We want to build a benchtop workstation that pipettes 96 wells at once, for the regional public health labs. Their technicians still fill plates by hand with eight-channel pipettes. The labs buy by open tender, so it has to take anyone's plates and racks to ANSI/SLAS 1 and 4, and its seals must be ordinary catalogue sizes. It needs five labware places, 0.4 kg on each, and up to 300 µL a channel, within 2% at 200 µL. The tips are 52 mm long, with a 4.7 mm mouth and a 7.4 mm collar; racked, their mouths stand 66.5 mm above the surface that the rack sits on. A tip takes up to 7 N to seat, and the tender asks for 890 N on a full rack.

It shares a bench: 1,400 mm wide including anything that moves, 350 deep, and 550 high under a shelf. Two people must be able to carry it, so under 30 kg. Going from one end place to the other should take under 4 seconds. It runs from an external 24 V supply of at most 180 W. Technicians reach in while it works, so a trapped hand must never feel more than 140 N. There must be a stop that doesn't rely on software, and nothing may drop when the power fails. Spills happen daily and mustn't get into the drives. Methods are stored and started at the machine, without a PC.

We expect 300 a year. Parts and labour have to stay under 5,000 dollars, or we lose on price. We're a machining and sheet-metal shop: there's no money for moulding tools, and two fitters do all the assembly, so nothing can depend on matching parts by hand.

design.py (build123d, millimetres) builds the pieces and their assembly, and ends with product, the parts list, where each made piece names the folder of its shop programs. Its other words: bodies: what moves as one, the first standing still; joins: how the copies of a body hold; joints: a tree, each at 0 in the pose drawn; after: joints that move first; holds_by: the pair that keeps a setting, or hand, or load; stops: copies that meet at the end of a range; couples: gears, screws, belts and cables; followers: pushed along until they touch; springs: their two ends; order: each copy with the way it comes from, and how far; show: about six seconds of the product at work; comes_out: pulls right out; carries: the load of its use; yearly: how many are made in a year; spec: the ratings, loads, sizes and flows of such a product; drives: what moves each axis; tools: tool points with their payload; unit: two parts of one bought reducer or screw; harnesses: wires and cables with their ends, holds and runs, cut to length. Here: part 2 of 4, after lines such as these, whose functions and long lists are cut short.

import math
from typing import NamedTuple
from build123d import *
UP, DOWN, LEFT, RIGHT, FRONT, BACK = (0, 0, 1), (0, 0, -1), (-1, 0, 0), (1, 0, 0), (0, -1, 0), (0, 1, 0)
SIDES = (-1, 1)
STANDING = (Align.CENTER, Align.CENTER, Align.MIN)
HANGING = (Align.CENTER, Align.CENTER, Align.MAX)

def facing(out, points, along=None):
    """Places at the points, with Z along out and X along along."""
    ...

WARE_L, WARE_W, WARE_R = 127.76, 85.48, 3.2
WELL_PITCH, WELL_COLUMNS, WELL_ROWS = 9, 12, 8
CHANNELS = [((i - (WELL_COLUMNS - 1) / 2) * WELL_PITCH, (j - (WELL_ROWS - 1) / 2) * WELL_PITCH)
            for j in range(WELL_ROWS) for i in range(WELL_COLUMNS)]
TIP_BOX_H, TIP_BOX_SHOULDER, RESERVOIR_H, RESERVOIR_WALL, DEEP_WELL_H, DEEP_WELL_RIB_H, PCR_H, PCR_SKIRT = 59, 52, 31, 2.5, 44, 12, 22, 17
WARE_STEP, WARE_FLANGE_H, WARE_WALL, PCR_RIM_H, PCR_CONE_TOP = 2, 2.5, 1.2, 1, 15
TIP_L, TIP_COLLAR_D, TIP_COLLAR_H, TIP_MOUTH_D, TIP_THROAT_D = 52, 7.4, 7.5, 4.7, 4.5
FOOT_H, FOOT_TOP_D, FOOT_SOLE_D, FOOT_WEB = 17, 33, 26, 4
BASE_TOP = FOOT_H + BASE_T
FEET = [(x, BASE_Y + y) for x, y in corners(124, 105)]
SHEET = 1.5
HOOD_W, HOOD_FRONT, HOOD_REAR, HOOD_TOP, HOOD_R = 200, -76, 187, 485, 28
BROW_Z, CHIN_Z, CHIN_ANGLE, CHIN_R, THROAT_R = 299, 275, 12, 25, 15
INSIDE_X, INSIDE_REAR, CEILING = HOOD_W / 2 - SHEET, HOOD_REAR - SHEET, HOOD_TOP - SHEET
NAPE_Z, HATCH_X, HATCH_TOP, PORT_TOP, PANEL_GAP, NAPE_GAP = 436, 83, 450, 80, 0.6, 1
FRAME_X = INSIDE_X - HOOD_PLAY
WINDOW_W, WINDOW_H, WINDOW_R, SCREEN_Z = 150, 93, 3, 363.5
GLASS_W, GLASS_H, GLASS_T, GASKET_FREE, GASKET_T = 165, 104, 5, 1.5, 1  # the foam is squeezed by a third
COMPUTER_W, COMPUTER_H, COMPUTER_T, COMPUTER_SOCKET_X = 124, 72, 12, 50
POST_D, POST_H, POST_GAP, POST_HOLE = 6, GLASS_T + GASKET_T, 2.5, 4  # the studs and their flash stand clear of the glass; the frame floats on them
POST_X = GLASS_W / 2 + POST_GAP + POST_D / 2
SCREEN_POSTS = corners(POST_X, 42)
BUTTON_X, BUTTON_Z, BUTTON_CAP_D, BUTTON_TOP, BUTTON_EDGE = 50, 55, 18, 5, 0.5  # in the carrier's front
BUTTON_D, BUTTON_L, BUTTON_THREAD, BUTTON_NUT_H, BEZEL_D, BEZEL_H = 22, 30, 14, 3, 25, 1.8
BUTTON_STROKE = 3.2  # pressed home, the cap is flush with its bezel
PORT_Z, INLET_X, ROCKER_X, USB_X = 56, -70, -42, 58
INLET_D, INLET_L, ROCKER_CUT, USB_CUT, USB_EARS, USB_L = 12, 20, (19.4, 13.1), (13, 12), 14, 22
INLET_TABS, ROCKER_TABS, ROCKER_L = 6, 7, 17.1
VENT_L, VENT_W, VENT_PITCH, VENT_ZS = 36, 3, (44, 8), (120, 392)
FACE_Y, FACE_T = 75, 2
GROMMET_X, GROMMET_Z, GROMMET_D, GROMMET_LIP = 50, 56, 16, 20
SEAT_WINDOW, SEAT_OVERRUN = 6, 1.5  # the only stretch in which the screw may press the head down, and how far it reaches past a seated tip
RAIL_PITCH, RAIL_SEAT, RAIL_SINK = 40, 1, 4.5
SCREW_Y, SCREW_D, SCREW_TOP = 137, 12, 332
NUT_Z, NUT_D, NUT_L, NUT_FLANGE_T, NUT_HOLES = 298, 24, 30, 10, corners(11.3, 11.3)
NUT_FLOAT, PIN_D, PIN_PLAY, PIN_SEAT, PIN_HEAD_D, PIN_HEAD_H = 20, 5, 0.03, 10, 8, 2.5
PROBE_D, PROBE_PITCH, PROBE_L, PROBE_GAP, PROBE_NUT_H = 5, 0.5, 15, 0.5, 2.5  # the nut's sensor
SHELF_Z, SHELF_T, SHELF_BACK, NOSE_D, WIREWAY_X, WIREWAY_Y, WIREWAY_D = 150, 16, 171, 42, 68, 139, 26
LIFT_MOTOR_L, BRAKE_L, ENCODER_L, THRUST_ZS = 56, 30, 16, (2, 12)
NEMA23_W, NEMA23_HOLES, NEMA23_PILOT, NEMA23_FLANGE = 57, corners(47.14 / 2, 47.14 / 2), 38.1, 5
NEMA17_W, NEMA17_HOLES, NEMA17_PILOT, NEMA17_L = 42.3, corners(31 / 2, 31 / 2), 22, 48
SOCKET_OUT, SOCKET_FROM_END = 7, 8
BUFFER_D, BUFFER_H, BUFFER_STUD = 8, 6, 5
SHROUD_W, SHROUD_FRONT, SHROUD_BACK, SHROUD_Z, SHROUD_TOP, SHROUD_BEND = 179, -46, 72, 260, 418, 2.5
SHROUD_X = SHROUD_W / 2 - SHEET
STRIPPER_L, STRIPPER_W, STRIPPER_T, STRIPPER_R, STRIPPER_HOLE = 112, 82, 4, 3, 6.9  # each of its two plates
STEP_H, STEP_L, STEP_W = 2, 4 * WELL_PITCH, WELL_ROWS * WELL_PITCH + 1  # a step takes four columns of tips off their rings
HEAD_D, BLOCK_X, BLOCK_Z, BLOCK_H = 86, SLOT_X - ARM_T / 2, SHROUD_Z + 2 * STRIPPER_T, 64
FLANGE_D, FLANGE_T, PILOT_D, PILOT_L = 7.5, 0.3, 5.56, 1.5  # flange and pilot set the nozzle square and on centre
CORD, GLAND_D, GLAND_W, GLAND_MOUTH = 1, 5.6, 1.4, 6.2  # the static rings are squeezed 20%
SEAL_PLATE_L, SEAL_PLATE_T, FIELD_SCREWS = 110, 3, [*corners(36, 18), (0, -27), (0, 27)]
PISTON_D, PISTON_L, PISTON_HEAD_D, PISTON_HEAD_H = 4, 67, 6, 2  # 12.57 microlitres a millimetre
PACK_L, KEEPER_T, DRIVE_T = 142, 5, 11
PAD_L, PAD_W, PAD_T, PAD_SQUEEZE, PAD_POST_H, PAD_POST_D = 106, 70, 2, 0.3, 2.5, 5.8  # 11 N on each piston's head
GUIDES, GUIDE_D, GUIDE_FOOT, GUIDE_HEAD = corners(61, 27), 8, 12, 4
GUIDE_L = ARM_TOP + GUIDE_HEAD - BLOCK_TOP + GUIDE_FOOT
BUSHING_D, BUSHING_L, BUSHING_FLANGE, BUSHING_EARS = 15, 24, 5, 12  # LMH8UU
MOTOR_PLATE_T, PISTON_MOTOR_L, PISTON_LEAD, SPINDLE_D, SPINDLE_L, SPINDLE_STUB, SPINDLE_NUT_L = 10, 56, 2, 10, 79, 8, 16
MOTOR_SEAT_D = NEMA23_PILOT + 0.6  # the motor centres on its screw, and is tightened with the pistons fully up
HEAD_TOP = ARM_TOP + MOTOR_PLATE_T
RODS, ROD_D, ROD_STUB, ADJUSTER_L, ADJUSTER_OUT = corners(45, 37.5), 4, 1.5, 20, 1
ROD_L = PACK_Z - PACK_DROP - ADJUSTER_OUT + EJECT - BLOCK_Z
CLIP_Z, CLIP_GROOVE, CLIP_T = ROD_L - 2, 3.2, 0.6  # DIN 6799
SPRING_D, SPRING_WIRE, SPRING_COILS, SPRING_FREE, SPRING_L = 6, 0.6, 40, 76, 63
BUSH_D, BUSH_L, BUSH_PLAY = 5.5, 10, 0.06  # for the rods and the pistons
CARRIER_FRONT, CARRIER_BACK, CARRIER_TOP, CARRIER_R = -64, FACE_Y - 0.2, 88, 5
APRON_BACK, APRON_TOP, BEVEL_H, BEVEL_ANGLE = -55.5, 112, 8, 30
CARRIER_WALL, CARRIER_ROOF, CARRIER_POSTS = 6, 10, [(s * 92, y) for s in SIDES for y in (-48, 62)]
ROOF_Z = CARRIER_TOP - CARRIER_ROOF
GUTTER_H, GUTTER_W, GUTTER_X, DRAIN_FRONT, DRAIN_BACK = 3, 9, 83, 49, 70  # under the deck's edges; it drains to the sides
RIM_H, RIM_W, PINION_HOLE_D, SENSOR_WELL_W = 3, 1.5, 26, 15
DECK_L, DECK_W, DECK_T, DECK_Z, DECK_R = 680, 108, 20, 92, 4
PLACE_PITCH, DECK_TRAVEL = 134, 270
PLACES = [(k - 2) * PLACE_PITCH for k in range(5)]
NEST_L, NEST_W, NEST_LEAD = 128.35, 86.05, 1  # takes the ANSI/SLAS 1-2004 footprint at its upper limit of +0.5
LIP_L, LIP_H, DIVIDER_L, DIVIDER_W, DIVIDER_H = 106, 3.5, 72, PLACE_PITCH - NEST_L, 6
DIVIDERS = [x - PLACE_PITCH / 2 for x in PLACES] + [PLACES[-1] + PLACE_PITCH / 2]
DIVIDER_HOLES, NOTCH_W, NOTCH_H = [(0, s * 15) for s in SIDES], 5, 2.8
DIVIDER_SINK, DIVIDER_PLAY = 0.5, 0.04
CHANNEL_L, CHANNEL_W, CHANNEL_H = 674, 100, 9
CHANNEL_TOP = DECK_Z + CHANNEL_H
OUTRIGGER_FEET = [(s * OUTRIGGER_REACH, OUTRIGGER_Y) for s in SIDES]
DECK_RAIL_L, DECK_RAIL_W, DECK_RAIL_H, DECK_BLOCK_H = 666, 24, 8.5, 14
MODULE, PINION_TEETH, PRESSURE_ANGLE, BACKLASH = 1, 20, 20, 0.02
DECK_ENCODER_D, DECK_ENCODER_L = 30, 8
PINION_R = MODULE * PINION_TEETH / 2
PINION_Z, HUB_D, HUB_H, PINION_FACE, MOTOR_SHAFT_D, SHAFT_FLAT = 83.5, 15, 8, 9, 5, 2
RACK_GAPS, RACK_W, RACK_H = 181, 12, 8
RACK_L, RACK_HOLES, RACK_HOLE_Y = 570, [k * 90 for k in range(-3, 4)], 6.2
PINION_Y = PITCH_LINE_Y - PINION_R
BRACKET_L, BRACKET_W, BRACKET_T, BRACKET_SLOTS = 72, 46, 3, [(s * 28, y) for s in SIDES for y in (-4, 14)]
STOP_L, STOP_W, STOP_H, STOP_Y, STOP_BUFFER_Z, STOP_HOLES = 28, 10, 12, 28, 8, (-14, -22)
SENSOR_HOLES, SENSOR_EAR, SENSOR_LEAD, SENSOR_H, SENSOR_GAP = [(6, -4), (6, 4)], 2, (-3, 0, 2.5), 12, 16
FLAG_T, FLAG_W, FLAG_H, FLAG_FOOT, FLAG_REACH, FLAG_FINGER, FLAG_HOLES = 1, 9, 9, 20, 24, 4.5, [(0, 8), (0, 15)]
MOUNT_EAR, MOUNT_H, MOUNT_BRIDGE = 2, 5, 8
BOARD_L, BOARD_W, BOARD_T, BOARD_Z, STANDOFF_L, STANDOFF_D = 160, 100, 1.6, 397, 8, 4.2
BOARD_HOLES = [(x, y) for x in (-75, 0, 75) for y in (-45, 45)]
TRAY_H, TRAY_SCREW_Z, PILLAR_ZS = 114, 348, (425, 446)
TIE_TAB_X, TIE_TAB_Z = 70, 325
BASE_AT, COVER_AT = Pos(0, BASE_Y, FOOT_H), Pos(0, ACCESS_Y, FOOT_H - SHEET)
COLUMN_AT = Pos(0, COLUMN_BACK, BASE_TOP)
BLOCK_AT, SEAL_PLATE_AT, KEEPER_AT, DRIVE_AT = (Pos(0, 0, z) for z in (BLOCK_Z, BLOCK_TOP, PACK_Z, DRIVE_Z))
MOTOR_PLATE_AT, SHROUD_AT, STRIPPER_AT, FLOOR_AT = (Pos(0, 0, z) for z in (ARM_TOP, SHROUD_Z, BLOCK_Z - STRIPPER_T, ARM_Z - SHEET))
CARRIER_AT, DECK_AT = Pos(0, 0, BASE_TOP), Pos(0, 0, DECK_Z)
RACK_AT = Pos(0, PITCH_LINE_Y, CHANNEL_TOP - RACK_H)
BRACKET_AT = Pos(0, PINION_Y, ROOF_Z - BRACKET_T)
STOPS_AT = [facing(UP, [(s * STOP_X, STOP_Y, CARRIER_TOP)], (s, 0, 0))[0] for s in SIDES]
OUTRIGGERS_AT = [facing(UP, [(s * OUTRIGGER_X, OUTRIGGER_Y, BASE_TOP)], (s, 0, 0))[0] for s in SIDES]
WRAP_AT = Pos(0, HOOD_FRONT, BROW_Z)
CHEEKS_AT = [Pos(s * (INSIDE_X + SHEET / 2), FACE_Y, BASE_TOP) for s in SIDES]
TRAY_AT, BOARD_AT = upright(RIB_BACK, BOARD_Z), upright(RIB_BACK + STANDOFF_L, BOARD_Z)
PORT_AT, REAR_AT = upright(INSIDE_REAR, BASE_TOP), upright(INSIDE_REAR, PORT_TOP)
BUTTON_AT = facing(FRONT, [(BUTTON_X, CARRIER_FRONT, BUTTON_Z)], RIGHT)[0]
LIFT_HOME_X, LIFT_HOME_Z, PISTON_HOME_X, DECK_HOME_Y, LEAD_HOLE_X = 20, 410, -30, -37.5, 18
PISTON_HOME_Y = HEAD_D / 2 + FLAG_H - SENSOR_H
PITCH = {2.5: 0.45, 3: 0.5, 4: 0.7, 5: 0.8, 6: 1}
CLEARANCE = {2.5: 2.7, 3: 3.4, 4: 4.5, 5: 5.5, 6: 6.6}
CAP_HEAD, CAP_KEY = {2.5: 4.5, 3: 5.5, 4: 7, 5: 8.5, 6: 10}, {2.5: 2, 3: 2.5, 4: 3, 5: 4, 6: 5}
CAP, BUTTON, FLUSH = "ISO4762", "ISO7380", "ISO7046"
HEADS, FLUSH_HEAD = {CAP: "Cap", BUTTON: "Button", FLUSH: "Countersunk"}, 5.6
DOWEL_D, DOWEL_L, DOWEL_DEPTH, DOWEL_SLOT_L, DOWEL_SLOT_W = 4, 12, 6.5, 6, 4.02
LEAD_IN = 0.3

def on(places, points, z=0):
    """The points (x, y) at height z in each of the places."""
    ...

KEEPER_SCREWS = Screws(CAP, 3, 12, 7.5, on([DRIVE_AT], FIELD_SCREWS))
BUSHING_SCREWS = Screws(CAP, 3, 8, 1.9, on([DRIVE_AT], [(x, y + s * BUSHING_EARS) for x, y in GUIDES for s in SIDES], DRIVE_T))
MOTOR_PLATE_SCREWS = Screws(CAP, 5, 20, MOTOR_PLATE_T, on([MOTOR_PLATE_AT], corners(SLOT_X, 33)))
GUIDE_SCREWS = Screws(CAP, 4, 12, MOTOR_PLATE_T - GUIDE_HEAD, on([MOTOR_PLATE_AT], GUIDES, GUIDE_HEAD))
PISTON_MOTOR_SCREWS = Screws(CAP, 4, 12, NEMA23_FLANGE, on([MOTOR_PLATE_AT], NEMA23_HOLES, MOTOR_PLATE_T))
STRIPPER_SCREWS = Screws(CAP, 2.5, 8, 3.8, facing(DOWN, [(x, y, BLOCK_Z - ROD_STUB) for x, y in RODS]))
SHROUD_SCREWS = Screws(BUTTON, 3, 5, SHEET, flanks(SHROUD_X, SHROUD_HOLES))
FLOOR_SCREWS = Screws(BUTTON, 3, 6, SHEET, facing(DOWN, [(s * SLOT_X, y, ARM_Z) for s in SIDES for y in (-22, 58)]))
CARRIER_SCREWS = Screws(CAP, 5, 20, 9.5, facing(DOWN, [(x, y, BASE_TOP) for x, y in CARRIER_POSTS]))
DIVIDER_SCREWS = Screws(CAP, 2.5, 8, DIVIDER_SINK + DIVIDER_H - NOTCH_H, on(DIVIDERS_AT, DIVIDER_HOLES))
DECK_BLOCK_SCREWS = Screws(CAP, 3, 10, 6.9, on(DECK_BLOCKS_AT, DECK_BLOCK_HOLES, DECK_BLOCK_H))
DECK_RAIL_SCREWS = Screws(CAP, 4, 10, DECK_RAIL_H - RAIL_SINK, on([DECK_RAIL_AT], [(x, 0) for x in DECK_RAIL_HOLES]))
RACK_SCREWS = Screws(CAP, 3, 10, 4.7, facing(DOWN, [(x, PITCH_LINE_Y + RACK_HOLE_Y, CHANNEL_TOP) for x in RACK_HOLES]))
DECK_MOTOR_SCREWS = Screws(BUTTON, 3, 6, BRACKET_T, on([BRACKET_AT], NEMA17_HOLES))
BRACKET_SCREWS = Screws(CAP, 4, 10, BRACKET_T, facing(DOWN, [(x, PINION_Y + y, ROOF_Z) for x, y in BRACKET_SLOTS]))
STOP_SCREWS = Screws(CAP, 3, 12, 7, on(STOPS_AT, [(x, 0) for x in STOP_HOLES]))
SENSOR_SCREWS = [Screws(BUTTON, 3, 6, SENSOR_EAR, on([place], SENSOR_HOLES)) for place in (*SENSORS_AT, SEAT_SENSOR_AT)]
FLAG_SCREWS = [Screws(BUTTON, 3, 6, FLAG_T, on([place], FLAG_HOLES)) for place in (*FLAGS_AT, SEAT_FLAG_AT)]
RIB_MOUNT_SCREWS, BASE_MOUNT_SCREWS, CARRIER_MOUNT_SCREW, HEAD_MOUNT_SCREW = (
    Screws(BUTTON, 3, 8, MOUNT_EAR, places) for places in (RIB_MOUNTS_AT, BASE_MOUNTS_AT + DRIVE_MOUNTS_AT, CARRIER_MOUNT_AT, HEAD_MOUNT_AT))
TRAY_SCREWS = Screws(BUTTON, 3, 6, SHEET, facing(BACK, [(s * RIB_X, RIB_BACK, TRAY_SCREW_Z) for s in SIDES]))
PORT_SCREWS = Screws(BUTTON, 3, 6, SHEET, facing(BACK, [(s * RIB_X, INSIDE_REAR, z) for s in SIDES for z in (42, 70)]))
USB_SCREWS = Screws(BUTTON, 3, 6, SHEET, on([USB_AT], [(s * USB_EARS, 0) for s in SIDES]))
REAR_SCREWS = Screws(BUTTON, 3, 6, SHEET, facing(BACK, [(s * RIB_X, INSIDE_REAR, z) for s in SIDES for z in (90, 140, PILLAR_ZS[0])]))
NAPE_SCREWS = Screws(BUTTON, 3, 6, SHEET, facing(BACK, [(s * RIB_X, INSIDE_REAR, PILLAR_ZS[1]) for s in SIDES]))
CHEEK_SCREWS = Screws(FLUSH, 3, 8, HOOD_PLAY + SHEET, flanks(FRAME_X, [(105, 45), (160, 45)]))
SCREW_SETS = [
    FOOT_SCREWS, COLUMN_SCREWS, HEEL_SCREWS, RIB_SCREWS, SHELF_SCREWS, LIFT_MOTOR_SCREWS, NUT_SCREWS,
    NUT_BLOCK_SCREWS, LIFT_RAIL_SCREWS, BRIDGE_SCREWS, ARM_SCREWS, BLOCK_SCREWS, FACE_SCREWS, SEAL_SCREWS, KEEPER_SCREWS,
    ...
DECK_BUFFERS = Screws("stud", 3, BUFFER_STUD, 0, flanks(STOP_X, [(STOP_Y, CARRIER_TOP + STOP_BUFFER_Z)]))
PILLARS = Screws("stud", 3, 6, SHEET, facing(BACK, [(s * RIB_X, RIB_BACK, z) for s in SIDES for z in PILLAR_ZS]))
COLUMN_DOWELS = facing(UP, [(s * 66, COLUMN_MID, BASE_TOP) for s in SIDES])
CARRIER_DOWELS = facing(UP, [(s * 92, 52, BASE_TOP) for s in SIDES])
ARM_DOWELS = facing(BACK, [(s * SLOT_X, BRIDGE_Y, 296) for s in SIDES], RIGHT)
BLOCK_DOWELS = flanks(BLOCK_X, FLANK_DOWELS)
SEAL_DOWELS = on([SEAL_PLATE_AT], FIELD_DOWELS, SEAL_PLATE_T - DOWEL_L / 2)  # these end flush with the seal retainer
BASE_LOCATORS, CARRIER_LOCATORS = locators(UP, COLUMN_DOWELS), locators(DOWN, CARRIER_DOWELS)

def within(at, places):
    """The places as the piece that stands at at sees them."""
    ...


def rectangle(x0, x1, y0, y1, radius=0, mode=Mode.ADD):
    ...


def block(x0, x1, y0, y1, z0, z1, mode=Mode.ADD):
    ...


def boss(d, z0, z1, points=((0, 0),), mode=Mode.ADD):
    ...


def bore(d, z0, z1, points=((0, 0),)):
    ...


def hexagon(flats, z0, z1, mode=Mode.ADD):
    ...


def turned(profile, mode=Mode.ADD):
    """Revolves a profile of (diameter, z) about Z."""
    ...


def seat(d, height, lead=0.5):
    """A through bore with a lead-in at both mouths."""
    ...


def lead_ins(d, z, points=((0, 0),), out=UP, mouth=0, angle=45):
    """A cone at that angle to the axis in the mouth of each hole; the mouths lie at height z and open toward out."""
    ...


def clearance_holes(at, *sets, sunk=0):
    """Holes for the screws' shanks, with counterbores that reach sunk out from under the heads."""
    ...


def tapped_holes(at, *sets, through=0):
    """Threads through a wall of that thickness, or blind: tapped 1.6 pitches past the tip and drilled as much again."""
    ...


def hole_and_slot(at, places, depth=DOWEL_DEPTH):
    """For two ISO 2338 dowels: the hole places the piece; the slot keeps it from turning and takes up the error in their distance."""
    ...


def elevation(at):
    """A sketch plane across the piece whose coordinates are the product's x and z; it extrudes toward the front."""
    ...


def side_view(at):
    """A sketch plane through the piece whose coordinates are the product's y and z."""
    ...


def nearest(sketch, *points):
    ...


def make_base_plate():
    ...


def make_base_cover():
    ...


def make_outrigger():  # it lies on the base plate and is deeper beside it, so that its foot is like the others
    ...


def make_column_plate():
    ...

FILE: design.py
def make_piston_pad():  # silicone sheet, 30 Shore A, drawn at its free thickness
    with BuildPart() as p:
        with BuildSketch():
            RectangleRounded(PAD_L, PAD_W, 3)
        extrude(amount=PAD_T)
        bore(PAD_POST_D + 0.4, 0, PAD_T, FIELD_SCREWS)
    return p.part


def make_drive_plate():
    with BuildPart() as p:
        with BuildSketch(Plane.XY.offset(PAD_POST_H)):
            RectangleRounded(PACK_L, HEAD_D, 3)
        extrude(amount=DRIVE_T - PAD_POST_H)
        boss(PAD_POST_D, 0, PAD_POST_H, FIELD_SCREWS)  # the posts place the pad and set its squeeze
        bore(BUSHING_D, 0, DRIVE_T, GUIDES)
        lead_ins(BUSHING_D, DRIVE_T, GUIDES)
        bore(6, 0, DRIVE_T)  # M6 for the end of the ball screw
        bore(4, 0, DRIVE_T, RODS)  # M4 for the ejector adjusters
        clearance_holes(DRIVE_AT, KEEPER_SCREWS, sunk=DRIVE_T)
        tapped_holes(DRIVE_AT, BUSHING_SCREWS, through=DRIVE_T)
        tapped_holes(DRIVE_AT, FLAG_SCREWS[1])
    return p.part


def make_motor_plate():
    with BuildPart() as p:
        with BuildSketch():
            RectangleRounded(2 * (SHROUD_X - PANEL_GAP), HEAD_D, 12)
            rectangle(PISTON_HOME_X - 15, PISTON_HOME_X + 15, PISTON_HOME_Y, HEAD_D, 7, Mode.SUBTRACT)  # seat of the home sensor
        extrude(amount=MOTOR_PLATE_T)
        seat(MOTOR_SEAT_D, MOTOR_PLATE_T)
        bore(GUIDE_D, 0, GUIDE_HEAD, GUIDES)
        bore(CLEARANCE[4], 0, MOTOR_PLATE_T, RODS)  # a key reaches the ejector adjusters
        clearance_holes(MOTOR_PLATE_AT, MOTOR_PLATE_SCREWS, GUIDE_SCREWS)
        tapped_holes(MOTOR_PLATE_AT, PISTON_MOTOR_SCREWS, through=MOTOR_PLATE_T)  # NEMA 23 hole square
        tapped_holes(MOTOR_PLATE_AT, SENSOR_SCREWS[1], HEAD_MOUNT_SCREW)
    return p.part


GUIDE_TAP, GUIDE_DRILL, GUIDE_PLAY = 8, 10, 0.01


def make_guide_shaft():  # 8 g6
    with BuildPart() as p:
        boss(GUIDE_D - GUIDE_PLAY, 0, GUIDE_L)
        chamfer(p.edges().filter_by(GeomType.CIRCLE), 0.5)
        bore(4, GUIDE_L - GUIDE_TAP, GUIDE_L)
        bore(4 - PITCH[4], GUIDE_L - GUIDE_DRILL, GUIDE_L)
    return p.part


def make_stripper():
    with BuildPart() as p:
        with BuildSketch():
            RectangleRounded(STRIPPER_L, STRIPPER_W, STRIPPER_R)
        extrude(amount=STRIPPER_T)
        chamfer(p.edges().group_by(Axis.Z)[0], LEAD_IN)
        bore(STRIPPER_HOLE, 0, STRIPPER_T, CHANNELS)
        lead_ins(STRIPPER_HOLE, STRIPPER_T, CHANNELS, mouth=FLANGE_D + 1)
        bore(CLEARANCE[STRIPPER_SCREWS.d], 0, STRIPPER_T, RODS)
        bore(ROD_D + 0.1, STRIPPER_T - ROD_STUB, STRIPPER_T, RODS)
    return p.part


def make_step_plate():  # its face strips the outer columns, its pocket the middle ones, and the stripper behind its windows the rest
    with BuildPart() as p:
        with BuildSketch():
            RectangleRounded(STRIPPER_L, STRIPPER_W, STRIPPER_R)
            with GridLocations(1.5 * STEP_L, 0, 2, 1):
                RectangleRounded(STEP_L / 2, STEP_W, WELL_PITCH / 2, mode=Mode.SUBTRACT)
        extrude(amount=STRIPPER_T)
        chamfer(p.edges().group_by(Axis.Z)[-1], LEAD_IN)
        with BuildSketch():
            RectangleRounded(2 * STEP_L, STEP_W, WELL_PITCH / 2)
        extrude(amount=STEP_H, mode=Mode.SUBTRACT)
        holes = [(x, y) for x, y in CHANNELS if not STEP_L / 2 < abs(x) < STEP_L]
        bore(STRIPPER_HOLE, 0, STRIPPER_T, holes)
        lead_ins(STRIPPER_HOLE, STRIPPER_T, holes)
        clearance_holes(SHROUD_AT, STRIPPER_SCREWS, sunk=STRIPPER_T)
    return p.part


ROD_TAP, ROD_DRILL = 5.5, 7


def make_ejector_rod():
    groove_top, screw = CLIP_Z + CLIP_T + 0.05, STRIPPER_SCREWS.d
    with BuildPart() as p:
        turned([(0, -ROD_STUB), (ROD_D - 0.4, -ROD_STUB), (ROD_D, 0.2 - ROD_STUB), (ROD_D, CLIP_Z), (CLIP_GROOVE, CLIP_Z),
                (CLIP_GROOVE, groove_top), (ROD_D, groove_top), (ROD_D, ROD_L - 0.4), (ROD_D - 0.8, ROD_L), (0, ROD_L)])
        bore(screw, -ROD_STUB, ROD_TAP - ROD_STUB)
        bore(screw - PITCH[screw], -ROD_STUB, ROD_DRILL - ROD_STUB)
    return p.part


def make_ejector_spring():
    return make_ring(SPRING_D - 2 * SPRING_WIRE, SPRING_D, SPRING_L)


def make_shroud():
    with BuildPart() as p:
        with BuildSketch():
            rectangle(-SHROUD_W / 2, SHROUD_W / 2, SHROUD_FRONT, FACE_Y + 10, SHROUD_BEND + SHEET)
            rectangle(-SHROUD_X, SHROUD_X, SHROUD_FRONT + SHEET, FACE_Y + 20, SHROUD_BEND, Mode.SUBTRACT)
            rectangle(-SHROUD_W, SHROUD_W, SHROUD_BACK, FACE_Y + 20, mode=Mode.SUBTRACT)
        extrude(amount=SHROUD_TOP - SHROUD_Z)
        clearance_holes(SHROUD_AT, SHROUD_SCREWS)
    return p.part


def make_head_floor():
    half, gap = SHROUD_X - PANEL_GAP, 1
    with BuildPart() as p:
        with BuildSketch():
            rectangle(-half, half, SHROUD_FRONT + SHEET + PANEL_GAP, SHROUD_BACK, 3)
            rectangle(-STRIPPER_L / 2 - gap, STRIPPER_L / 2 + gap, -HEAD_D, STRIPPER_W / 2 + gap, STRIPPER_R + gap, Mode.SUBTRACT)
        extrude(amount=SHEET)
        clearance_holes(FLOOR_AT, FLOOR_SCREWS)
    return p.part


def flag_angle():
    half = FLAG_T / 2
    with BuildSketch(Plane.YZ) as section:
        rectangle(-half, FLAG_FOOT, 0, FLAG_T)
        rectangle(-half, half, 0, FLAG_H)
        fillet(nearest(section, (half, FLAG_T)), FLAG_T)
        fillet(nearest(section, (-half, 0)), 2 * FLAG_T)
    extrude(section.sketch, FLAG_W / 2, both=True)
    bore(CLEARANCE[3], 0, FLAG_T, FLAG_HOLES)


def make_home_flag():
    with BuildPart() as p:
        flag_angle()
        block(0, FLAG_REACH, -FLAG_T / 2, FLAG_T / 2, FLAG_H - FLAG_FINGER, FLAG_H)
    return p.part


def make_seat_flag():  # its blade is as long as the stretch in which tips are pressed on
    with BuildPart() as p:
        flag_angle()
        with Locations(*[(s * (SEAT_WINDOW + FLAG_W) / 2, 0, FLAG_H) for s in SIDES]):
            Box(FLAG_W, FLAG_T, FLAG_FINGER, align=HANGING, mode=Mode.SUBTRACT)
    return p.part


# ---------------------------------------------------------------- carrier and deck

BEVEL_W = BEVEL_H * math.tan(math.radians(BEVEL_ANGLE))


def sensor_well(wall=0):
    half = SENSOR_WELL_W / 2 + wall
    rectangle(-13 - wall, LEAD_HOLE_X + 10 + wall, DECK_HOME_Y - half, DECK_HOME_Y + half, 4.5 + wall)


def make_carrier():
    half, inner = HOOD_W / 2, HOOD_W / 2 - CARRIER_WALL
    top, roof = CARRIER_TOP - BASE_TOP, ROOF_Z - BASE_TOP
    with BuildPart() as p:
        with BuildSketch(side_view(CARRIER_AT)):
            Polygon((CARRIER_FRONT, BASE_TOP), (CARRIER_BACK, BASE_TOP), (CARRIER_BACK, CARRIER_TOP), (APRON_BACK, CARRIER_TOP),
                    (APRON_BACK, APRON_TOP), (CARRIER_FRONT + BEVEL_W, APRON_TOP), (CARRIER_FRONT, APRON_TOP - BEVEL_H), align=None)
        extrude(amount=half, both=True)
        with BuildSketch():
            rectangle(-half, half, CARRIER_FRONT, CARRIER_BACK + 2 * CARRIER_R, CARRIER_R)
        extrude(amount=APRON_TOP, mode=Mode.INTERSECT)
        with BuildSketch() as room:  # the motor's room, open toward the column, with a post at each corner
            rectangle(-inner + 9, inner - 9, APRON_BACK, CARRIER_BACK + 20, 9)
            rectangle(-inner, inner, -40, 45, 9)
        extrude(amount=roof, mode=Mode.SUBTRACT)
        with BuildSketch(Plane.XY.offset(roof)):  # room for the heads of the motor's screws
            with Locations((0, PINION_Y)):
                RectangleRounded(45, 47, 8.5)
        extrude(amount=2.5, mode=Mode.SUBTRACT)
        with BuildSketch(Plane.XY.offset(top)):  # the gutter leads spills round the drive and off the sides
            rectangle(-GUTTER_X, GUTTER_X, APRON_BACK, DRAIN_BACK, 5 + GUTTER_W)
            rectangle(-HOOD_W, HOOD_W, DRAIN_FRONT, DRAIN_BACK)
            rectangle(GUTTER_W - GUTTER_X, GUTTER_X - GUTTER_W, APRON_BACK + GUTTER_W, DRAIN_FRONT, 5, Mode.SUBTRACT)
        extrude(amount=-GUTTER_H, mode=Mode.SUBTRACT)
        with BuildSketch(Plane.XY.offset(top)):  # rims round the two openings in the roof
            sensor_well(RIM_W)
            with Locations((0, PINION_Y)):
                Circle(PINION_HOLE_D / 2 + RIM_W)
        extrude(amount=RIM_H)
        with BuildSketch(Plane.XY.offset(CHANNEL_TOP - SENSOR_GAP - BASE_TOP)):
            sensor_well()
        extrude(amount=CARRIER_ROOF, mode=Mode.SUBTRACT)
        bore(PINION_HOLE_D, roof, top + RIM_H, [(0, PINION_Y)])
        bore(12, roof, top, [(LEAD_HOLE_X, DECK_HOME_Y)])
        with Locations(*within(CARRIER_AT, [BUTTON_AT])):  # IEC 60947-5-1 hole of a 22 mm push button
            bore(BUTTON_D + 0.3, CARRIER_FRONT - APRON_BACK - 1, 0)
        clearance_holes(CARRIER_AT, DECK_BLOCK_SCREWS, sunk=CARRIER_ROOF)
        tapped_holes(CARRIER_AT, BRACKET_SCREWS, STOP_SCREWS, SENSOR_SCREWS[2], CARRIER_MOUNT_SCREW, through=CARRIER_ROOF)
        tapped_holes(CARRIER_AT, CARRIER_SCREWS)
        hole_and_slot(CARRIER_AT, CARRIER_LOCATORS)
    return p.part

def make_divider():
    height = DIVIDER_SINK + DIVIDER_H
    with BuildPart() as p:
        with BuildSketch():
            SlotOverall(DIVIDER_L, DIVIDER_W, rotation=90)
        extrude(amount=height)
        chamfer(p.edges().group_by(Axis.Z)[-1], NEST_LEAD)
        with Locations(*[(x, y, height) for x, y in DIVIDER_HOLES]):  # the screws' heads lie in notches
            Box(2 * DIVIDER_W, NOTCH_W, NOTCH_H, align=HANGING, mode=Mode.SUBTRACT)
        bore(CLEARANCE[DIVIDER_SCREWS.d], 0, height, DIVIDER_HOLES)
    return p.part


def make_deck():
    lip_w = (DECK_W - NEST_W) / 2
    with BuildPart() as p:
        with BuildSketch():
            RectangleRounded(DECK_L, DECK_W, DECK_R)
        extrude(amount=DECK_T)
        with BuildSketch(Plane.XY.offset(DECK_T)):
            with GridLocations(PLACE_PITCH, NEST_W + lip_w, len(PLACES), 2):
                Rectangle(LIP_L, lip_w)
        extrude(amount=LIP_H)
        lip_edges = p.edges().group_by(Axis.Z)[-1].filter_by(Axis.X)
        chamfer([e for e in lip_edges if abs(e.center().Y) < DECK_W / 2 - 1], NEST_LEAD)
        with BuildSketch(Plane.XY.offset(DECK_T)):  # seats that place the dividers
            with Locations(*[(x, 0) for x in DIVIDERS]):
                SlotOverall(DIVIDER_L + DIVIDER_PLAY, DIVIDER_W + DIVIDER_PLAY, rotation=90)
        extrude(amount=-DIVIDER_SINK, mode=Mode.SUBTRACT)
        with BuildSketch():  # the channel that hides rail, rack and flag
            RectangleRounded(CHANNEL_L, CHANNEL_W, 8.5)
        extrude(amount=CHANNEL_H, mode=Mode.SUBTRACT)
        with BuildSketch(Plane.XY.offset(CHANNEL_H)):  # the rail lies against the rear shoulder of its seat
            rectangle(-DECK_RAIL_L / 2 - 3.5, DECK_RAIL_L / 2 + 3.5, -DECK_RAIL_W / 2 - 1, DECK_RAIL_W / 2, 3.5)
        extrude(amount=RAIL_SEAT, mode=Mode.SUBTRACT)
        tapped_holes(DECK_AT, DECK_RAIL_SCREWS, RACK_SCREWS, FLAG_SCREWS[2], DIVIDER_SCREWS)
    return p.part


def make_rack():  # the pitch line is y = 0
    pitch, slope = math.pi * MODULE, math.tan(math.radians(PRESSURE_ANGLE))
    mouth, root = (pitch / 4 + BACKLASH / 2 + depth * MODULE * slope for depth in (1, -1.25))
    with BuildPart() as p:
        with BuildSketch():
            rectangle(-RACK_L / 2, RACK_L / 2, -MODULE, RACK_W - MODULE)
            with GridLocations(pitch, 0, RACK_GAPS, 1):
                Polygon((-mouth, -MODULE), (mouth, -MODULE), (root, 1.25 * MODULE), (-root, 1.25 * MODULE), align=None, mode=Mode.SUBTRACT)
        extrude(amount=RACK_H)
        clearance_holes(RACK_AT, RACK_SCREWS, sunk=RACK_H)
    return p.part


def make_pinion():
    angle = math.radians(PRESSURE_ANGLE)
    base, root, tip = PINION_R * math.cos(angle), PINION_R - 1.25 * MODULE, PINION_R + MODULE

    def flank(r, side):
        roll = math.acos(min(base / r, 1))
        half = (math.pi * MODULE / 2 - BACKLASH) / (2 * PINION_R) + math.tan(angle) - angle - math.tan(roll) + roll
        return r * math.cos(half), side * r * math.sin(half)

    with BuildSketch() as tooth:
        with BuildLine():
            for s in SIDES:
                Spline([flank(r, s) for r in (base, (base + PINION_R) / 2, PINION_R, (PINION_R + tip) / 2, tip)])
            Polyline(flank(base, -1), flank(root - 1, -1), flank(root - 1, 1), flank(base, 1))
            ThreePointArc(flank(tip, -1), (tip, 0), flank(tip, 1))
        make_face()
    with BuildPart() as p:
        boss(HUB_D, 0, HUB_H)
        with BuildSketch(Plane.XY.offset(HUB_H)):
            Circle(root)
            with PolarLocations(0, PINION_TEETH):
                add(tooth.sketch)
        extrude(amount=PINION_FACE)
        seat(MOTOR_SHAFT_D, HUB_H + PINION_FACE, 0.3)
        with Locations(*facing(RIGHT, [(0, 0, HUB_H / 2)])):  # M3 set screw on the shaft's flat
            bore(3, 0, HUB_D)
    return p.part


def make_motor_bracket():  # NEMA 17 face; the slots set the mesh
    with BuildPart() as p:
        with BuildSketch():
            RectangleRounded(BRACKET_L, BRACKET_W, 3)
            Circle(NEMA17_PILOT / 2 + 0.15, mode=Mode.SUBTRACT)
            with Locations(*BRACKET_SLOTS):
                SlotCenterToCenter(2, CLEARANCE[4], rotation=90, mode=Mode.SUBTRACT)
        extrude(amount=BRACKET_T)
        clearance_holes(BRACKET_AT, DECK_MOTOR_SCREWS)
    return p.part


def make_stop_block():
    with BuildPart() as p:
        block(-STOP_L, 0, -STOP_W / 2, STOP_W / 2, 0, STOP_H)
        clearance_holes(STOPS_AT[1], STOP_SCREWS, sunk=STOP_H)
        tapped_holes(STOPS_AT[1], DECK_BUFFERS)
    return p.part


# ---------------------------------------------------------------- hood and covers


def make_hood_wrap():
    with BuildPart() as p:
        with BuildSketch(side_view(WRAP_AT)):
            rectangle(HOOD_FRONT, HOOD_REAR, 0, HOOD_TOP, HOOD_R)
            rectangle(HOOD_FRONT + SHEET, INSIDE_REAR, SHEET, CEILING, HOOD_R - SHEET, Mode.SUBTRACT)
            rectangle(HOOD_FRONT, FACE_Y, 0, BROW_Z, mode=Mode.SUBTRACT)
            rectangle(FACE_Y, HOOD_REAR, 0, NAPE_Z, mode=Mode.SUBTRACT)
        extrude(amount=INSIDE_X, both=True)
        with BuildSketch(elevation(WRAP_AT)):
            with Locations((0, SCREEN_Z)):
                RectangleRounded(WINDOW_W, WINDOW_H, WINDOW_R)
        extrude(amount=-SHEET, mode=Mode.SUBTRACT)
        with BuildSketch(elevation(WRAP_AT).offset(HOOD_FRONT - HOOD_REAR)):  # the hatch frees the whole board
            rectangle(-HATCH_X, HATCH_X, BROW_Z, HATCH_TOP, 3)
            with Locations(*[(place.position.X, place.position.Z) for place in NAPE_SCREWS.places]):
                SlotCenterToCenter(2 * NAPE_GAP, CLEARANCE[NAPE_SCREWS.d], rotation=90)
        extrude(amount=SHEET, mode=Mode.SUBTRACT)
    return p.part


def cheek(at):
    throat = (FACE_Y, CHIN_Z - (FACE_Y - HOOD_FRONT) * math.tan(math.radians(CHIN_ANGLE)))
    chin, crown, nape = (HOOD_FRONT, CHIN_Z), (HOOD_FRONT, HOOD_TOP), (HOOD_REAR, HOOD_TOP)
    with BuildSketch(side_view(at)) as outline:
        Polygon((FACE_Y, BASE_TOP), (HOOD_REAR, BASE_TOP), nape, crown, chin, throat, align=None)
        fillet(nearest(outline, crown, nape), HOOD_R)
        fillet(nearest(outline, chin), CHIN_R)
        fillet(nearest(outline, throat), THROAT_R)
    extrude(outline.sketch, SHEET / 2, both=True)
    with Locations(*within(at, on(CHEEK_SCREWS.places, [(0, 0)], CHEEK_SCREWS.grip))):
        CounterSinkHole(CLEARANCE[CHEEK_SCREWS.d] / 2, FLUSH_HEAD / 2, SHEET, 90)


def make_left_cheek():
    with BuildPart() as p:
        cheek(CHEEKS_AT[0])
    return p.part


def make_right_cheek():
    with BuildPart() as p:
        cheek(CHEEKS_AT[1])
    return p.part


def make_screen_gasket():
    with BuildPart() as p:
        with BuildSketch():
            RectangleRounded(GLASS_W, GLASS_H, 2)
            RectangleRounded(WINDOW_W + 2, WINDOW_H + 2, WINDOW_R, mode=Mode.SUBTRACT)
        extrude(amount=GASKET_FREE)
    return p.part


def make_screen_frame():  # its window places the screen by its computer; it is centred on the hood's opening and then tightened
    with BuildPart() as p:
        with BuildSketch():
            RectangleRounded(2 * (POST_X + POST_D), GLASS_H, 4)
            RectangleRounded(COMPUTER_W + 1, COMPUTER_H + 1, 2, mode=Mode.SUBTRACT)
        extrude(amount=SHEET)
        bore(POST_HOLE, 0, SHEET, SCREEN_POSTS)
    return p.part


def make_rear_panel():
    half = INSIDE_X - PANEL_GAP
    with BuildPart() as p:
        with BuildSketch():
            rectangle(-half, half, PANEL_GAP, NAPE_Z - PORT_TOP - NAPE_GAP, 1)
            rectangle(NAPE_GAP - HATCH_X, HATCH_X - NAPE_GAP, PANEL_GAP, HATCH_TOP - PORT_TOP - NAPE_GAP, 2)
            with Locations(*[(0, z - PORT_TOP) for z in VENT_ZS]):
                with GridLocations(*VENT_PITCH, 4, 6):
                    SlotOverall(VENT_L, VENT_W, mode=Mode.SUBTRACT)
        extrude(amount=SHEET)
        clearance_holes(REAR_AT, REAR_SCREWS)
    return p.part


def make_port_plate():
    half = INSIDE_X - PANEL_GAP
    inlet, rocker, usb = ((-x, PORT_Z - BASE_TOP) for x in (INLET_X, ROCKER_X, USB_X))
    with BuildPart() as p:
        with BuildSketch():
            rectangle(-half, half, PANEL_GAP, PORT_TOP - BASE_TOP, 1)
            with Locations(inlet):
                Circle(INLET_D / 2 + 0.2, mode=Mode.SUBTRACT)
            with Locations(rocker):  # KCD1 rocker switch
                Rectangle(*ROCKER_CUT, mode=Mode.SUBTRACT)
            with Locations(usb):  # USB type B
                RectangleRounded(*USB_CUT, 1, mode=Mode.SUBTRACT)
        extrude(amount=SHEET)
        clearance_holes(PORT_AT, PORT_SCREWS, USB_SCREWS)
    return p.part


def make_board_tray():
    x, y = -TIE_TAB_X, TIE_TAB_Z - BOARD_Z
    with BuildPart() as p:
        with BuildSketch():
            RectangleRounded(2 * FRAME_X, TRAY_H, 3)
            rectangle(x - 2.5, x + 2.5, y - 6, -TRAY_H / 2)  # the nut sensor's loop is tied to this tab
            rectangle(x - 5.5, x + 5.5, y - 9, y - 4, 1.5)
            with GridLocations(76, 0, 2, 1):
                RectangleRounded(54, 66, 6, mode=Mode.SUBTRACT)
        extrude(amount=SHEET)
        bore(STANDOFF_D, 0, SHEET, BOARD_HOLES)
        clearance_holes(TRAY_AT, TRAY_SCREWS, PILLARS)
    return p.part


def make_motion_board():
    with BuildPart() as p:
        Box(BOARD_L, BOARD_W, BOARD_T, align=STANDING)
        bore(3.2, 0, BOARD_T, BOARD_HOLES)
    return p.part


# ---------------------------------------------------------------- bought: drives and guides

JST_XH4, JST_XH2, JST_PH4, JST_GH5 = (12.6, 6, 5), (7.6, 6, 5), (10.1, 4.8, 4.5), (7.8, 4.5, 3)  # socket mouths: wide, high, deep


def socket(place, mouth, length=SOCKET_OUT + 2):
    """A keyed wire-to-board socket whose mouth lies at the place and opens along its Z."""
    wide, high, deep = mouth
    with Locations(place):
        Box(wide + 2, high + 2, length, align=HANGING)
        Box(wide, high, deep, align=HANGING, mode=Mode.SUBTRACT)


LIFT_SOCKET, BRAKE_SOCKET = facing(LEFT, [(-NEMA23_W / 2 - SOCKET_OUT, 0, z) for z in (SOCKET_FROM_END - LIFT_MOTOR_L, -LIFT_MOTOR_L - SOCKET_FROM_END)], BACK)
ENCODER_SOCKET = facing(RIGHT, [(20 + SOCKET_OUT, 0, -LIFT_MOTOR_L - BRAKE_L - ENCODER_L / 2)], BACK)[0]
PISTON_SOCKET = facing(RIGHT, [(NEMA23_W / 2 + SOCKET_OUT, 0, PISTON_MOTOR_L - SOCKET_FROM_END)], BACK)[0]
DECK_SOCKET = facing(BACK, [(0, NEMA17_W / 2 + SOCKET_OUT, SOCKET_FROM_END - NEMA17_L)], RIGHT)[0]
DECK_ENCODER_SOCKET = facing(RIGHT, [(DECK_ENCODER_D / 2 + SOCKET_OUT, 0, -NEMA17_L - DECK_ENCODER_L / 2)], BACK)[0]
SCREEN_SOCKET = facing(BACK, [(-COMPUTER_SOCKET_X, COMPUTER_H / 2, COMPUTER_T - 4.5)], RIGHT)[0]
DECK_MOTOR_AT, PISTON_MOTOR_AT = BRACKET_AT * Rot(0, 0, 180), Pos(0, 0, HEAD_TOP)


def stepper_57(length, way):
    """A NEMA 23 body from its face at z = 0; the corners are scalloped behind the flange."""
    with BuildSketch() as flange:
        RectangleRounded(NEMA23_W, NEMA23_W, 4)
        with Locations(*NEMA23_HOLES):
            Circle(2.5, mode=Mode.SUBTRACT)
    extrude(flange.sketch, way * NEMA23_FLANGE)
    with BuildSketch() as stack:
        Rectangle(NEMA23_W, NEMA23_W)
        with GridLocations(NEMA23_W, NEMA23_W, 2, 2):
            RectangleRounded(20, 20, 5, mode=Mode.SUBTRACT)
    extrude(stack.sketch, way * length)


def make_lift_motor():
    with BuildPart() as p:
        stepper_57(LIFT_MOTOR_L, -1)
        turned([(0, 0), (NOSE_D - 0.04, 0), (NOSE_D - 0.04, 20), (NOSE_D - 2, 21), (0, 21)])
        for z in THRUST_ZS:  # two 7001 bearings back to back, with a shoulder between them
            bore(28, z, z + 8)
        bore(23, -8, 21)
        bore(32.6, 8 - LIFT_MOTOR_L, -8)
        bore(8.06, -LIFT_MOTOR_L, 0)
        socket(LIFT_SOCKET, JST_XH4)
    return p.part


def make_lift_screw():  # rotor, journal and ball track in one
    tail = -LIFT_MOTOR_L - BRAKE_L
    with BuildPart() as p:
        boss(8, tail - ENCODER_L + 4, 0)
        boss(32, 9 - LIFT_MOTOR_L, -9)
        boss(40, tail + 6, tail + 9)  # brake disc
        boss(26, tail - 8, tail - 7)  # code wheel
        boss(16, -2, THRUST_ZS[0])
        boss(SCREW_D, 0, SCREW_TOP - SHELF_Z)
        chamfer(p.edges().sort_by(Axis.Z)[-1], 1)
    return p.part


def make_lift_brake():
    tail = -LIFT_MOTOR_L - BRAKE_L
    with BuildPart() as p:
        boss(NEMA23_W - 2, tail, -LIFT_MOTOR_L)
        bore(8.5, tail, -LIFT_MOTOR_L)
        bore(42, tail + 5.8, tail + 9.2)
        socket(BRAKE_SOCKET, JST_XH2)
    return p.part


def make_lift_encoder():
    top = -LIFT_MOTOR_L - BRAKE_L
    with BuildPart() as p:
        boss(40, top - ENCODER_L, top)
        bore(30, top - ENCODER_L + 2, top)
        socket(ENCODER_SOCKET, JST_PH4)
    return p.part


def make_lift_nut():
    with BuildPart() as p:
        with BuildSketch():
            Circle(20)
            Rectangle(40, 30, mode=Mode.INTERSECT)
        extrude(amount=-NUT_FLANGE_T)
        boss(NUT_D, 0, NUT_L)
        bore(SCREW_D + 0.06, -NUT_FLANGE_T, NUT_L)
        bore(PIN_D + 0.2, -NUT_FLANGE_T, 0, NUT_HOLES)
    return p.part


def make_piston_motor():
    with BuildPart() as p:
        stepper_57(PISTON_MOTOR_L, 1)
        boss(NEMA23_PILOT - 0.04, -1.6, 0)
        bore(20.06, -1.6, PISTON_MOTOR_L)
        bore(34.6, 6.97, PISTON_MOTOR_L - 6.97)
        socket(PISTON_SOCKET, JST_XH4)
    return p.part


def make_piston_rotor():  # hollow, with the ball nut in its lower end
    with BuildPart() as p:
        boss(20, 0, PISTON_MOTOR_L)
        boss(34, 7, PISTON_MOTOR_L - 7)
        bore(SPINDLE_D + 0.06, 0, PISTON_MOTOR_L)
        bore(SPINDLE_D + 2, SPINDLE_NUT_L, PISTON_MOTOR_L)
    return p.part


def make_piston_screw():
    with BuildPart() as p:
        turned([(0, -SPINDLE_STUB), (5, -SPINDLE_STUB), (6, 0.5 - SPINDLE_STUB), (6, 7), (SPINDLE_D, 7),
                (SPINDLE_D, SPINDLE_L - 0.5), (SPINDLE_D - 1, SPINDLE_L), (0, SPINDLE_L)])
    return p.part


def make_deck_motor():
    with BuildPart() as p:
        Box(NEMA17_W, NEMA17_W, NEMA17_L, align=HANGING)
        chamfer(p.edges().filter_by(Axis.Z), 4)
        boss(NEMA17_PILOT, 0, 2)
        bore(MOTOR_SHAFT_D + 0.04, -NEMA17_L, 2)
        bore(22.6, 7.97 - NEMA17_L, -7.97)
        bore(3, -4.5, 0, NEMA17_HOLES)
        socket(DECK_SOCKET, JST_PH4)
    return p.part


def make_deck_encoder():
    with BuildPart() as p:
        boss(DECK_ENCODER_D, -NEMA17_L - DECK_ENCODER_L, -NEMA17_L)
        bore(22, 1.5 - NEMA17_L - DECK_ENCODER_L, -NEMA17_L)
        socket(DECK_ENCODER_SOCKET, JST_PH4)
    return p.part


def make_deck_rotor():
    with BuildPart() as p:
        boss(MOTOR_SHAFT_D - 0.02, -NEMA17_L - 5, 24)
        boss(22, 8 - NEMA17_L, -8)
        boss(20, -NEMA17_L - 4, -NEMA17_L - 3)  # code wheel
        block(SHAFT_FLAT, MOTOR_SHAFT_D, -3, 3, 6, 24, Mode.SUBTRACT)
    return p.part


def rail_section(width, height, play=0, mode=Mode.ADD):
    """A profile rail seen along its length, with a ball groove in each flank."""
    half, groove = width / 2 + play, height - 2.6
    right = [(half, 0), (half, groove - 1.2), (half - 1.2, groove), (half, groove + 1.2), (half, height + play)]
    Polygon(*right, *[(-y, z) for y, z in reversed(right)], align=None, mode=mode)


def make_rail(length, width, height, holes, screw):
    with BuildPart() as p:
        with BuildSketch(Plane.YZ):
            rail_section(width, height)
        extrude(amount=length / 2, both=True)
        bore(screw + 0.5, 0, height, [(x, 0) for x in holes])
        bore(2 * screw, height - RAIL_SINK, height, [(x, 0) for x in holes])
    return p.part


def make_rail_block(length, width, height, rail_width, rail_height, holes, tap):
    with BuildPart() as p:
        block(-length / 2 + 7.5, length / 2 - 7.5, -width / 2, width / 2, height / 4, height)
        block(-length / 2, length / 2, 0.4 - width / 2, width / 2 - 0.4, height / 4, height - 0.4)  # end caps with wipers
        with BuildSketch(Plane.YZ):
            rail_section(rail_width, rail_height, 0.03)
        extrude(amount=length, both=True, mode=Mode.SUBTRACT)
        bore(3, height - tap, height, holes)
    return p.part


def make_ball_bushing():
    ears = [(0, s * BUSHING_EARS) for s in SIDES]
    with BuildPart() as p:
        with BuildSketch():
            Circle(16)
            Rectangle(21, 32, mode=Mode.INTERSECT)
        extrude(amount=BUSHING_FLANGE)
        boss(BUSHING_D - 0.02, BUSHING_FLANGE - BUSHING_L, 0)
        bore(GUIDE_D + 0.03, -BUSHING_L, BUSHING_FLANGE)
        bore(CLEARANCE[3], 0, BUSHING_FLANGE, ears)
        bore(6, BUSHING_SCREWS.grip, BUSHING_FLANGE, ears)
    return p.part


def make_piston_bush():
    inner = PISTON_D + BUSH_PLAY
    with BuildPart() as p:
        turned([(inner, 0), (BUSH_D - 0.4, 0), (BUSH_D, 0.8), (BUSH_D, BUSH_L), (inner + 0.3, BUSH_L), (inner, BUSH_L - LEAD_IN)])
    return p.part


def make_ring(inner, outer, height):
    with BuildPart() as p:
        boss(outer, 0, height)
        bore(inner, 0, height)
    return p.part


# ---------------------------------------------------------------- bought: electrics


def make_touchscreen():
    with BuildPart() as p:
        with BuildSketch():
            RectangleRounded(GLASS_W, GLASS_H, 2)
        extrude(amount=GLASS_T)
    return p.part


def make_screen_computer():
    with BuildPart() as p:
        with BuildSketch():
            RectangleRounded(COMPUTER_W, COMPUTER_H, 2)
        extrude(amount=3.5)
        block(-20, 20, -18, 18, 3.5, 9)  # shield over processor and memory
        block(32, 50, 8, 24, 3.5, 6)  # radio module
        socket(SCREEN_SOCKET, JST_XH4)
    return p.part


def make_home_sensor():
    with BuildPart() as p:
        block(-3, 9, -6.7, 6.7, 0, SENSOR_EAR)
        block(-3, 3, -6.7, 6.7, 0, SENSOR_H)
        block(-3, 3, -2.5, 2.5, 5.5, SENSOR_H, Mode.SUBTRACT)
        bore(3.2, 0, SENSOR_EAR, SENSOR_HOLES)
    return p.part


def make_nut_sensor():
    with BuildPart() as p:
        boss(PROBE_D, 0, PROBE_L)
        chamfer(p.edges().filter_by(GeomType.CIRCLE), LEAD_IN)
    return p.part


BUTTON_SOCKET, USB_SOCKET = facing(DOWN, [(0, 0, -BUTTON_L), (0, 0, -USB_L)], RIGHT)


def make_stop_button():
    well, floor = BUTTON_CAP_D + 0.2, -4 - BUTTON_STROKE
    with BuildPart() as p:
        turned([(0, floor), (well, floor), (well, BEZEL_H), (BEZEL_D - 2, BEZEL_H), (BEZEL_D, 0.6), (BEZEL_D, 0), (BUTTON_D, 0),
                (BUTTON_D, -BUTTON_THREAD), (20, -BUTTON_THREAD), (20, SOCKET_OUT - BUTTON_L), (0, SOCKET_OUT - BUTTON_L)])
        socket(BUTTON_SOCKET, JST_XH4)
    return p.part


def make_button_cap():
    with BuildPart() as p:
        boss(BUTTON_CAP_D, -4, BUTTON_TOP)
        fillet(p.edges().sort_by(Axis.Z)[-1], BUTTON_EDGE)
    return p.part


def make_power_inlet():
    with BuildPart() as p:
        turned([(0, 0), (2.5, 0), (2.5, -9), (5.7, -9), (5.7, 2), (14, 2), (15, 1), (15, 0), (INLET_D, 0), (INLET_D, -10), (10, -10), (10, -15), (0, -15)])
        with GridLocations(INLET_TABS, 0, 2, 1):
            block(-0.3, 0.3, -1.5, 1.5, -INLET_L, -15)
    return p.part


def make_rocker_switch():
    with BuildPart() as p:
        Box(21, 15, 2, align=STANDING)
        Box(19, 12.7, 11, align=HANGING)
        with BuildSketch(Plane.XZ):
            Polygon((-8.3, 2), (8.3, 2), (8.3, 5), (-8.3, 3), align=None)
        extrude(amount=5, both=True)
        with GridLocations(ROCKER_TABS, 0, 2, 1):
            block(-0.4, 0.4, -2.4, 2.4, -ROCKER_L, -11)
    return p.part


def make_usb_socket():
    with BuildPart() as p:
        with BuildSketch():
            SlotOverall(2 * USB_EARS + 9, 10)
        extrude(amount=-7)
        Box(18, 16, USB_L - SOCKET_OUT, align=HANGING)
        Box(8.5, 7.8, 9, align=HANGING, mode=Mode.SUBTRACT)
        block(-2.8, 2.8, -1.6, 1.6, -9, -1)
        bore(3, -7, 0, [(s * USB_EARS, 0) for s in SIDES])
        socket(USB_SOCKET, JST_GH5)
    return p.part


def make_tie_mount():
    with BuildPart() as p:
        block(-4, MOUNT_BRIDGE + 4, -4.5, 4.5, 0, MOUNT_EAR)
        block(MOUNT_BRIDGE - 4, MOUNT_BRIDGE + 4, -3, 3, 0, MOUNT_H)
        block(MOUNT_BRIDGE - 2, MOUNT_BRIDGE + 2, -3, 3, MOUNT_EAR, MOUNT_H - 1.4, Mode.SUBTRACT)
        bore(3.2, 0, MOUNT_EAR)
    return p.part


def make_tie_pad():
    with BuildPart() as p:
        Box(19, 19, MOUNT_EAR, align=STANDING)
        block(-4, 4, -3, 3, 0, MOUNT_H)
        block(-2, 2, -3, 3, MOUNT_EAR, MOUNT_H - 1.4, Mode.SUBTRACT)
    return p.part


def make_grommet():
    with BuildPart() as p:
        turned([(13, -2), (GROMMET_LIP - 2, -2), (GROMMET_LIP, 0), (GROMMET_D, 0), (GROMMET_D, FACE_T), (GROMMET_LIP, FACE_T),
                (GROMMET_LIP - 2, FACE_T + 2), (13, FACE_T + 2)])
    return p.part


# ---------------------------------------------------------------- bought: small parts


def make_screw(standard, d, length):
    with BuildPart() as p:
        shank = [(0, -length), (d - 0.7, -length), (d, 0.35 - length), (d, 0)]
        if standard == CAP:
            turned([*shank, (CAP_HEAD[d], 0), (CAP_HEAD[d], 0.9 * d), (0.9 * CAP_HEAD[d], d), (0, d)])
            hexagon(CAP_KEY[d], 0.45 * d, d, Mode.SUBTRACT)
        elif standard == FLUSH:
            turned([*shank[:-1], (d, (d - FLUSH_HEAD) / 2), (FLUSH_HEAD, 0), (0, 0)])
            with PolarLocations(0, 2, angular_range=180):
                Box(d, 0.2 * d, 0.35 * d, align=HANGING, mode=Mode.SUBTRACT)
        else:
            turned([*shank, (1.9 * d, 0), (1.9 * d, 0.1 * d), (1.5 * d, 0.36 * d), (0.9 * d, 0.55 * d), (0, 0.55 * d)])
            hexagon(2, 0.2 * d, d, Mode.SUBTRACT)
    return p.part


def make_set_screw(d, length):
    with BuildPart() as p:
        turned([(0, -length), (0.77 * d, -length), (d, 0.12 * d - length), (d, 0), (0, 0)])
        hexagon(d / 2, -d / 2, 0, Mode.SUBTRACT)
    return p.part


def make_nut(d, flats, height):
    with BuildPart() as p:
        hexagon(flats, 0, height)
        bore(d, 0, height)
    return p.part


def make_dowel():
    with BuildPart() as p:
        boss(DOWEL_D, 0, DOWEL_L)
        chamfer(p.edges().filter_by(GeomType.CIRCLE), 0.4)
    return p.part


def make_e_clip():
    with BuildPart() as p:
        boss(7, 0, CLIP_T)
        bore(CLIP_GROOVE, 0, CLIP_T)
        block(0, 4, -1.35, 1.35, 0, CLIP_T, Mode.SUBTRACT)
    return p.part


def make_o_ring(inner, cord=CORD):
    with BuildPart() as p:
        Torus((inner + cord) / 2, cord / 2)
    return p.part


PILLAR_TAP, SPACER_TAP = 8, 4.5


def make_pillar(length, tap):
    with BuildPart() as p:
        hexagon(5.5, 0, length)
        boss(3, -PILLARS.length, 0)
        bore(3, length - tap, length)
    return p.part


def make_buffer():
    with BuildPart() as p:
        boss(BUFFER_D, 0, BUFFER_H)
        fillet(p.edges().sort_by(Axis.Z)[-1], 1)
        boss(3, -BUFFER_STUD, 0)
    return p.part


def make_foot():
    with BuildPart() as p:
        Cone(FOOT_SOLE_D / 2, FOOT_TOP_D / 2, FOOT_H, align=STANDING)
        fillet(p.edges().sort_by(Axis.Z)[0], 1.5)
        bore(13, 0, FOOT_H - FOOT_WEB)
        bore(CLEARANCE[6], 0, FOOT_H)
    return p.part


# ---------------------------------------------------------------- bought: labware


def make_tip():
    with BuildPart() as p:
        turned([(TIP_MOUTH_D, 0), (TIP_COLLAR_D, 0), (TIP_COLLAR_D - 0.6, -TIP_COLLAR_H), (5.6, -TIP_COLLAR_H), (4.6, -30), (1, -TIP_L),
                (0.5, -TIP_L), (3.9, -30), (TIP_THROAT_D, -TIP_COLLAR_H)])
    return p.part


def make_tip_box():
    with BuildPart() as p:
        with BuildSketch():
            RectangleRounded(WARE_L, WARE_W, WARE_R + 2)
        extrude(amount=TIP_BOX_SHOULDER, taper=2)
        with BuildSketch():
            RectangleRounded(WARE_L - 6.5, WARE_W - 6.5, WARE_R)
        extrude(amount=TIP_BOX_H)
        with BuildSketch():
            RectangleRounded(WARE_L - 9, WARE_W - 9, WARE_R)
        extrude(amount=TIP_BOX_H - 3, mode=Mode.SUBTRACT)
        bore(5.8, 0, TIP_BOX_H, CHANNELS)
    return p.part


def make_reservoir():
    with BuildPart() as p:
        with BuildSketch():
            RectangleRounded(WARE_L, WARE_W, WARE_R)
        extrude(amount=RESERVOIR_H)
        with BuildSketch(Plane.XY.offset(RESERVOIR_WALL)):
            RectangleRounded(WARE_L - 2 * RESERVOIR_WALL, WARE_W - 2 * RESERVOIR_WALL, 2)
        extrude(amount=RESERVOIR_H, mode=Mode.SUBTRACT)
    return p.part


def stepped_skirt(shoulder, top):
    """The hollow body of a plate: the full footprint up to the shoulder, and set in above it."""
    for wall, mode in ((0, Mode.ADD), (WARE_WALL, Mode.SUBTRACT)):
        for inset, height in ((wall, shoulder), (wall + WARE_STEP, top)):
            with BuildSketch() as outline:
                RectangleRounded(WARE_L - 2 * inset, WARE_W - 2 * inset, WARE_R - wall)
            extrude(outline.sketch, height - wall, mode=mode)


def make_deep_well_plate():
    with BuildPart() as p:
        stepped_skirt(WARE_FLANGE_H, DEEP_WELL_H)
        Box(WELL_COLUMNS * WELL_PITCH + 1, WELL_ROWS * WELL_PITCH + 1, DEEP_WELL_H, align=STANDING)
        with BuildSketch(*[Plane.YZ.offset(k * WELL_PITCH) for k in range(1 - WELL_COLUMNS // 2, WELL_COLUMNS // 2, 2)]) as rib:  # ribs that brace the flange
            rectangle(0.2 - WARE_W / 2, WARE_W / 2 - 0.2, 0, DEEP_WELL_RIB_H)
            fillet(rib.vertices().group_by(Axis.Y)[-1], 2.5)
        extrude(amount=WARE_WALL / 2, both=True)
        with Locations(*[(x, y, 2) for x, y in CHANNELS]):
            Box(8.2, 8.2, DEEP_WELL_H, align=STANDING, mode=Mode.SUBTRACT)
    return p.part

def make_shallow_plate():
    with BuildPart() as p:
        stepped_skirt(PCR_SKIRT, PCR_H - PCR_RIM_H)
        for d, tip, floor, mode in ((8, 3.6, 2, Mode.ADD), (6.8, 2.8, 3, Mode.SUBTRACT)):  # tapered wells with a raised rim
            boss(d, PCR_CONE_TOP, PCR_H, CHANNELS, mode)
            with Locations(*[(x, y, floor) for x, y in CHANNELS]):
                Cone(tip / 2, d / 2, PCR_CONE_TOP - floor, align=STANDING, mode=mode)
    return p.part


# ---------------------------------------------------------------- assembly


def each(places, piece):
    return [place * piece for place in places]


def field(points, z, x=0):
    return [Pos(x + u, v, z) for u, v in points]


def screws(standard, d, length):
    """Every screw of that size, set by set."""
    seats = [place * Pos(0, 0, s.grip) for s in SCREW_SETS if s[:3] == (standard, d, length) for place in s.places]
    return each(seats, make_screw(standard, d, length))


DOWELS = COLUMN_DOWELS + CARRIER_DOWELS + ARM_DOWELS + BLOCK_DOWELS + SEAL_DOWELS

if __name__ == "__main__":
    assembly = Compound(children=[
        BASE_AT * make_base_plate(),  # Base plate-1
        COVER_AT * make_base_cover(),  # Base cover-1
        *each(field(FEET + OUTRIGGER_FEET, 0), make_foot()),  # Foot
        *each(OUTRIGGERS_AT, make_outrigger()),  # Outrigger
        COLUMN_AT * make_column_plate(),  # Column plate-1
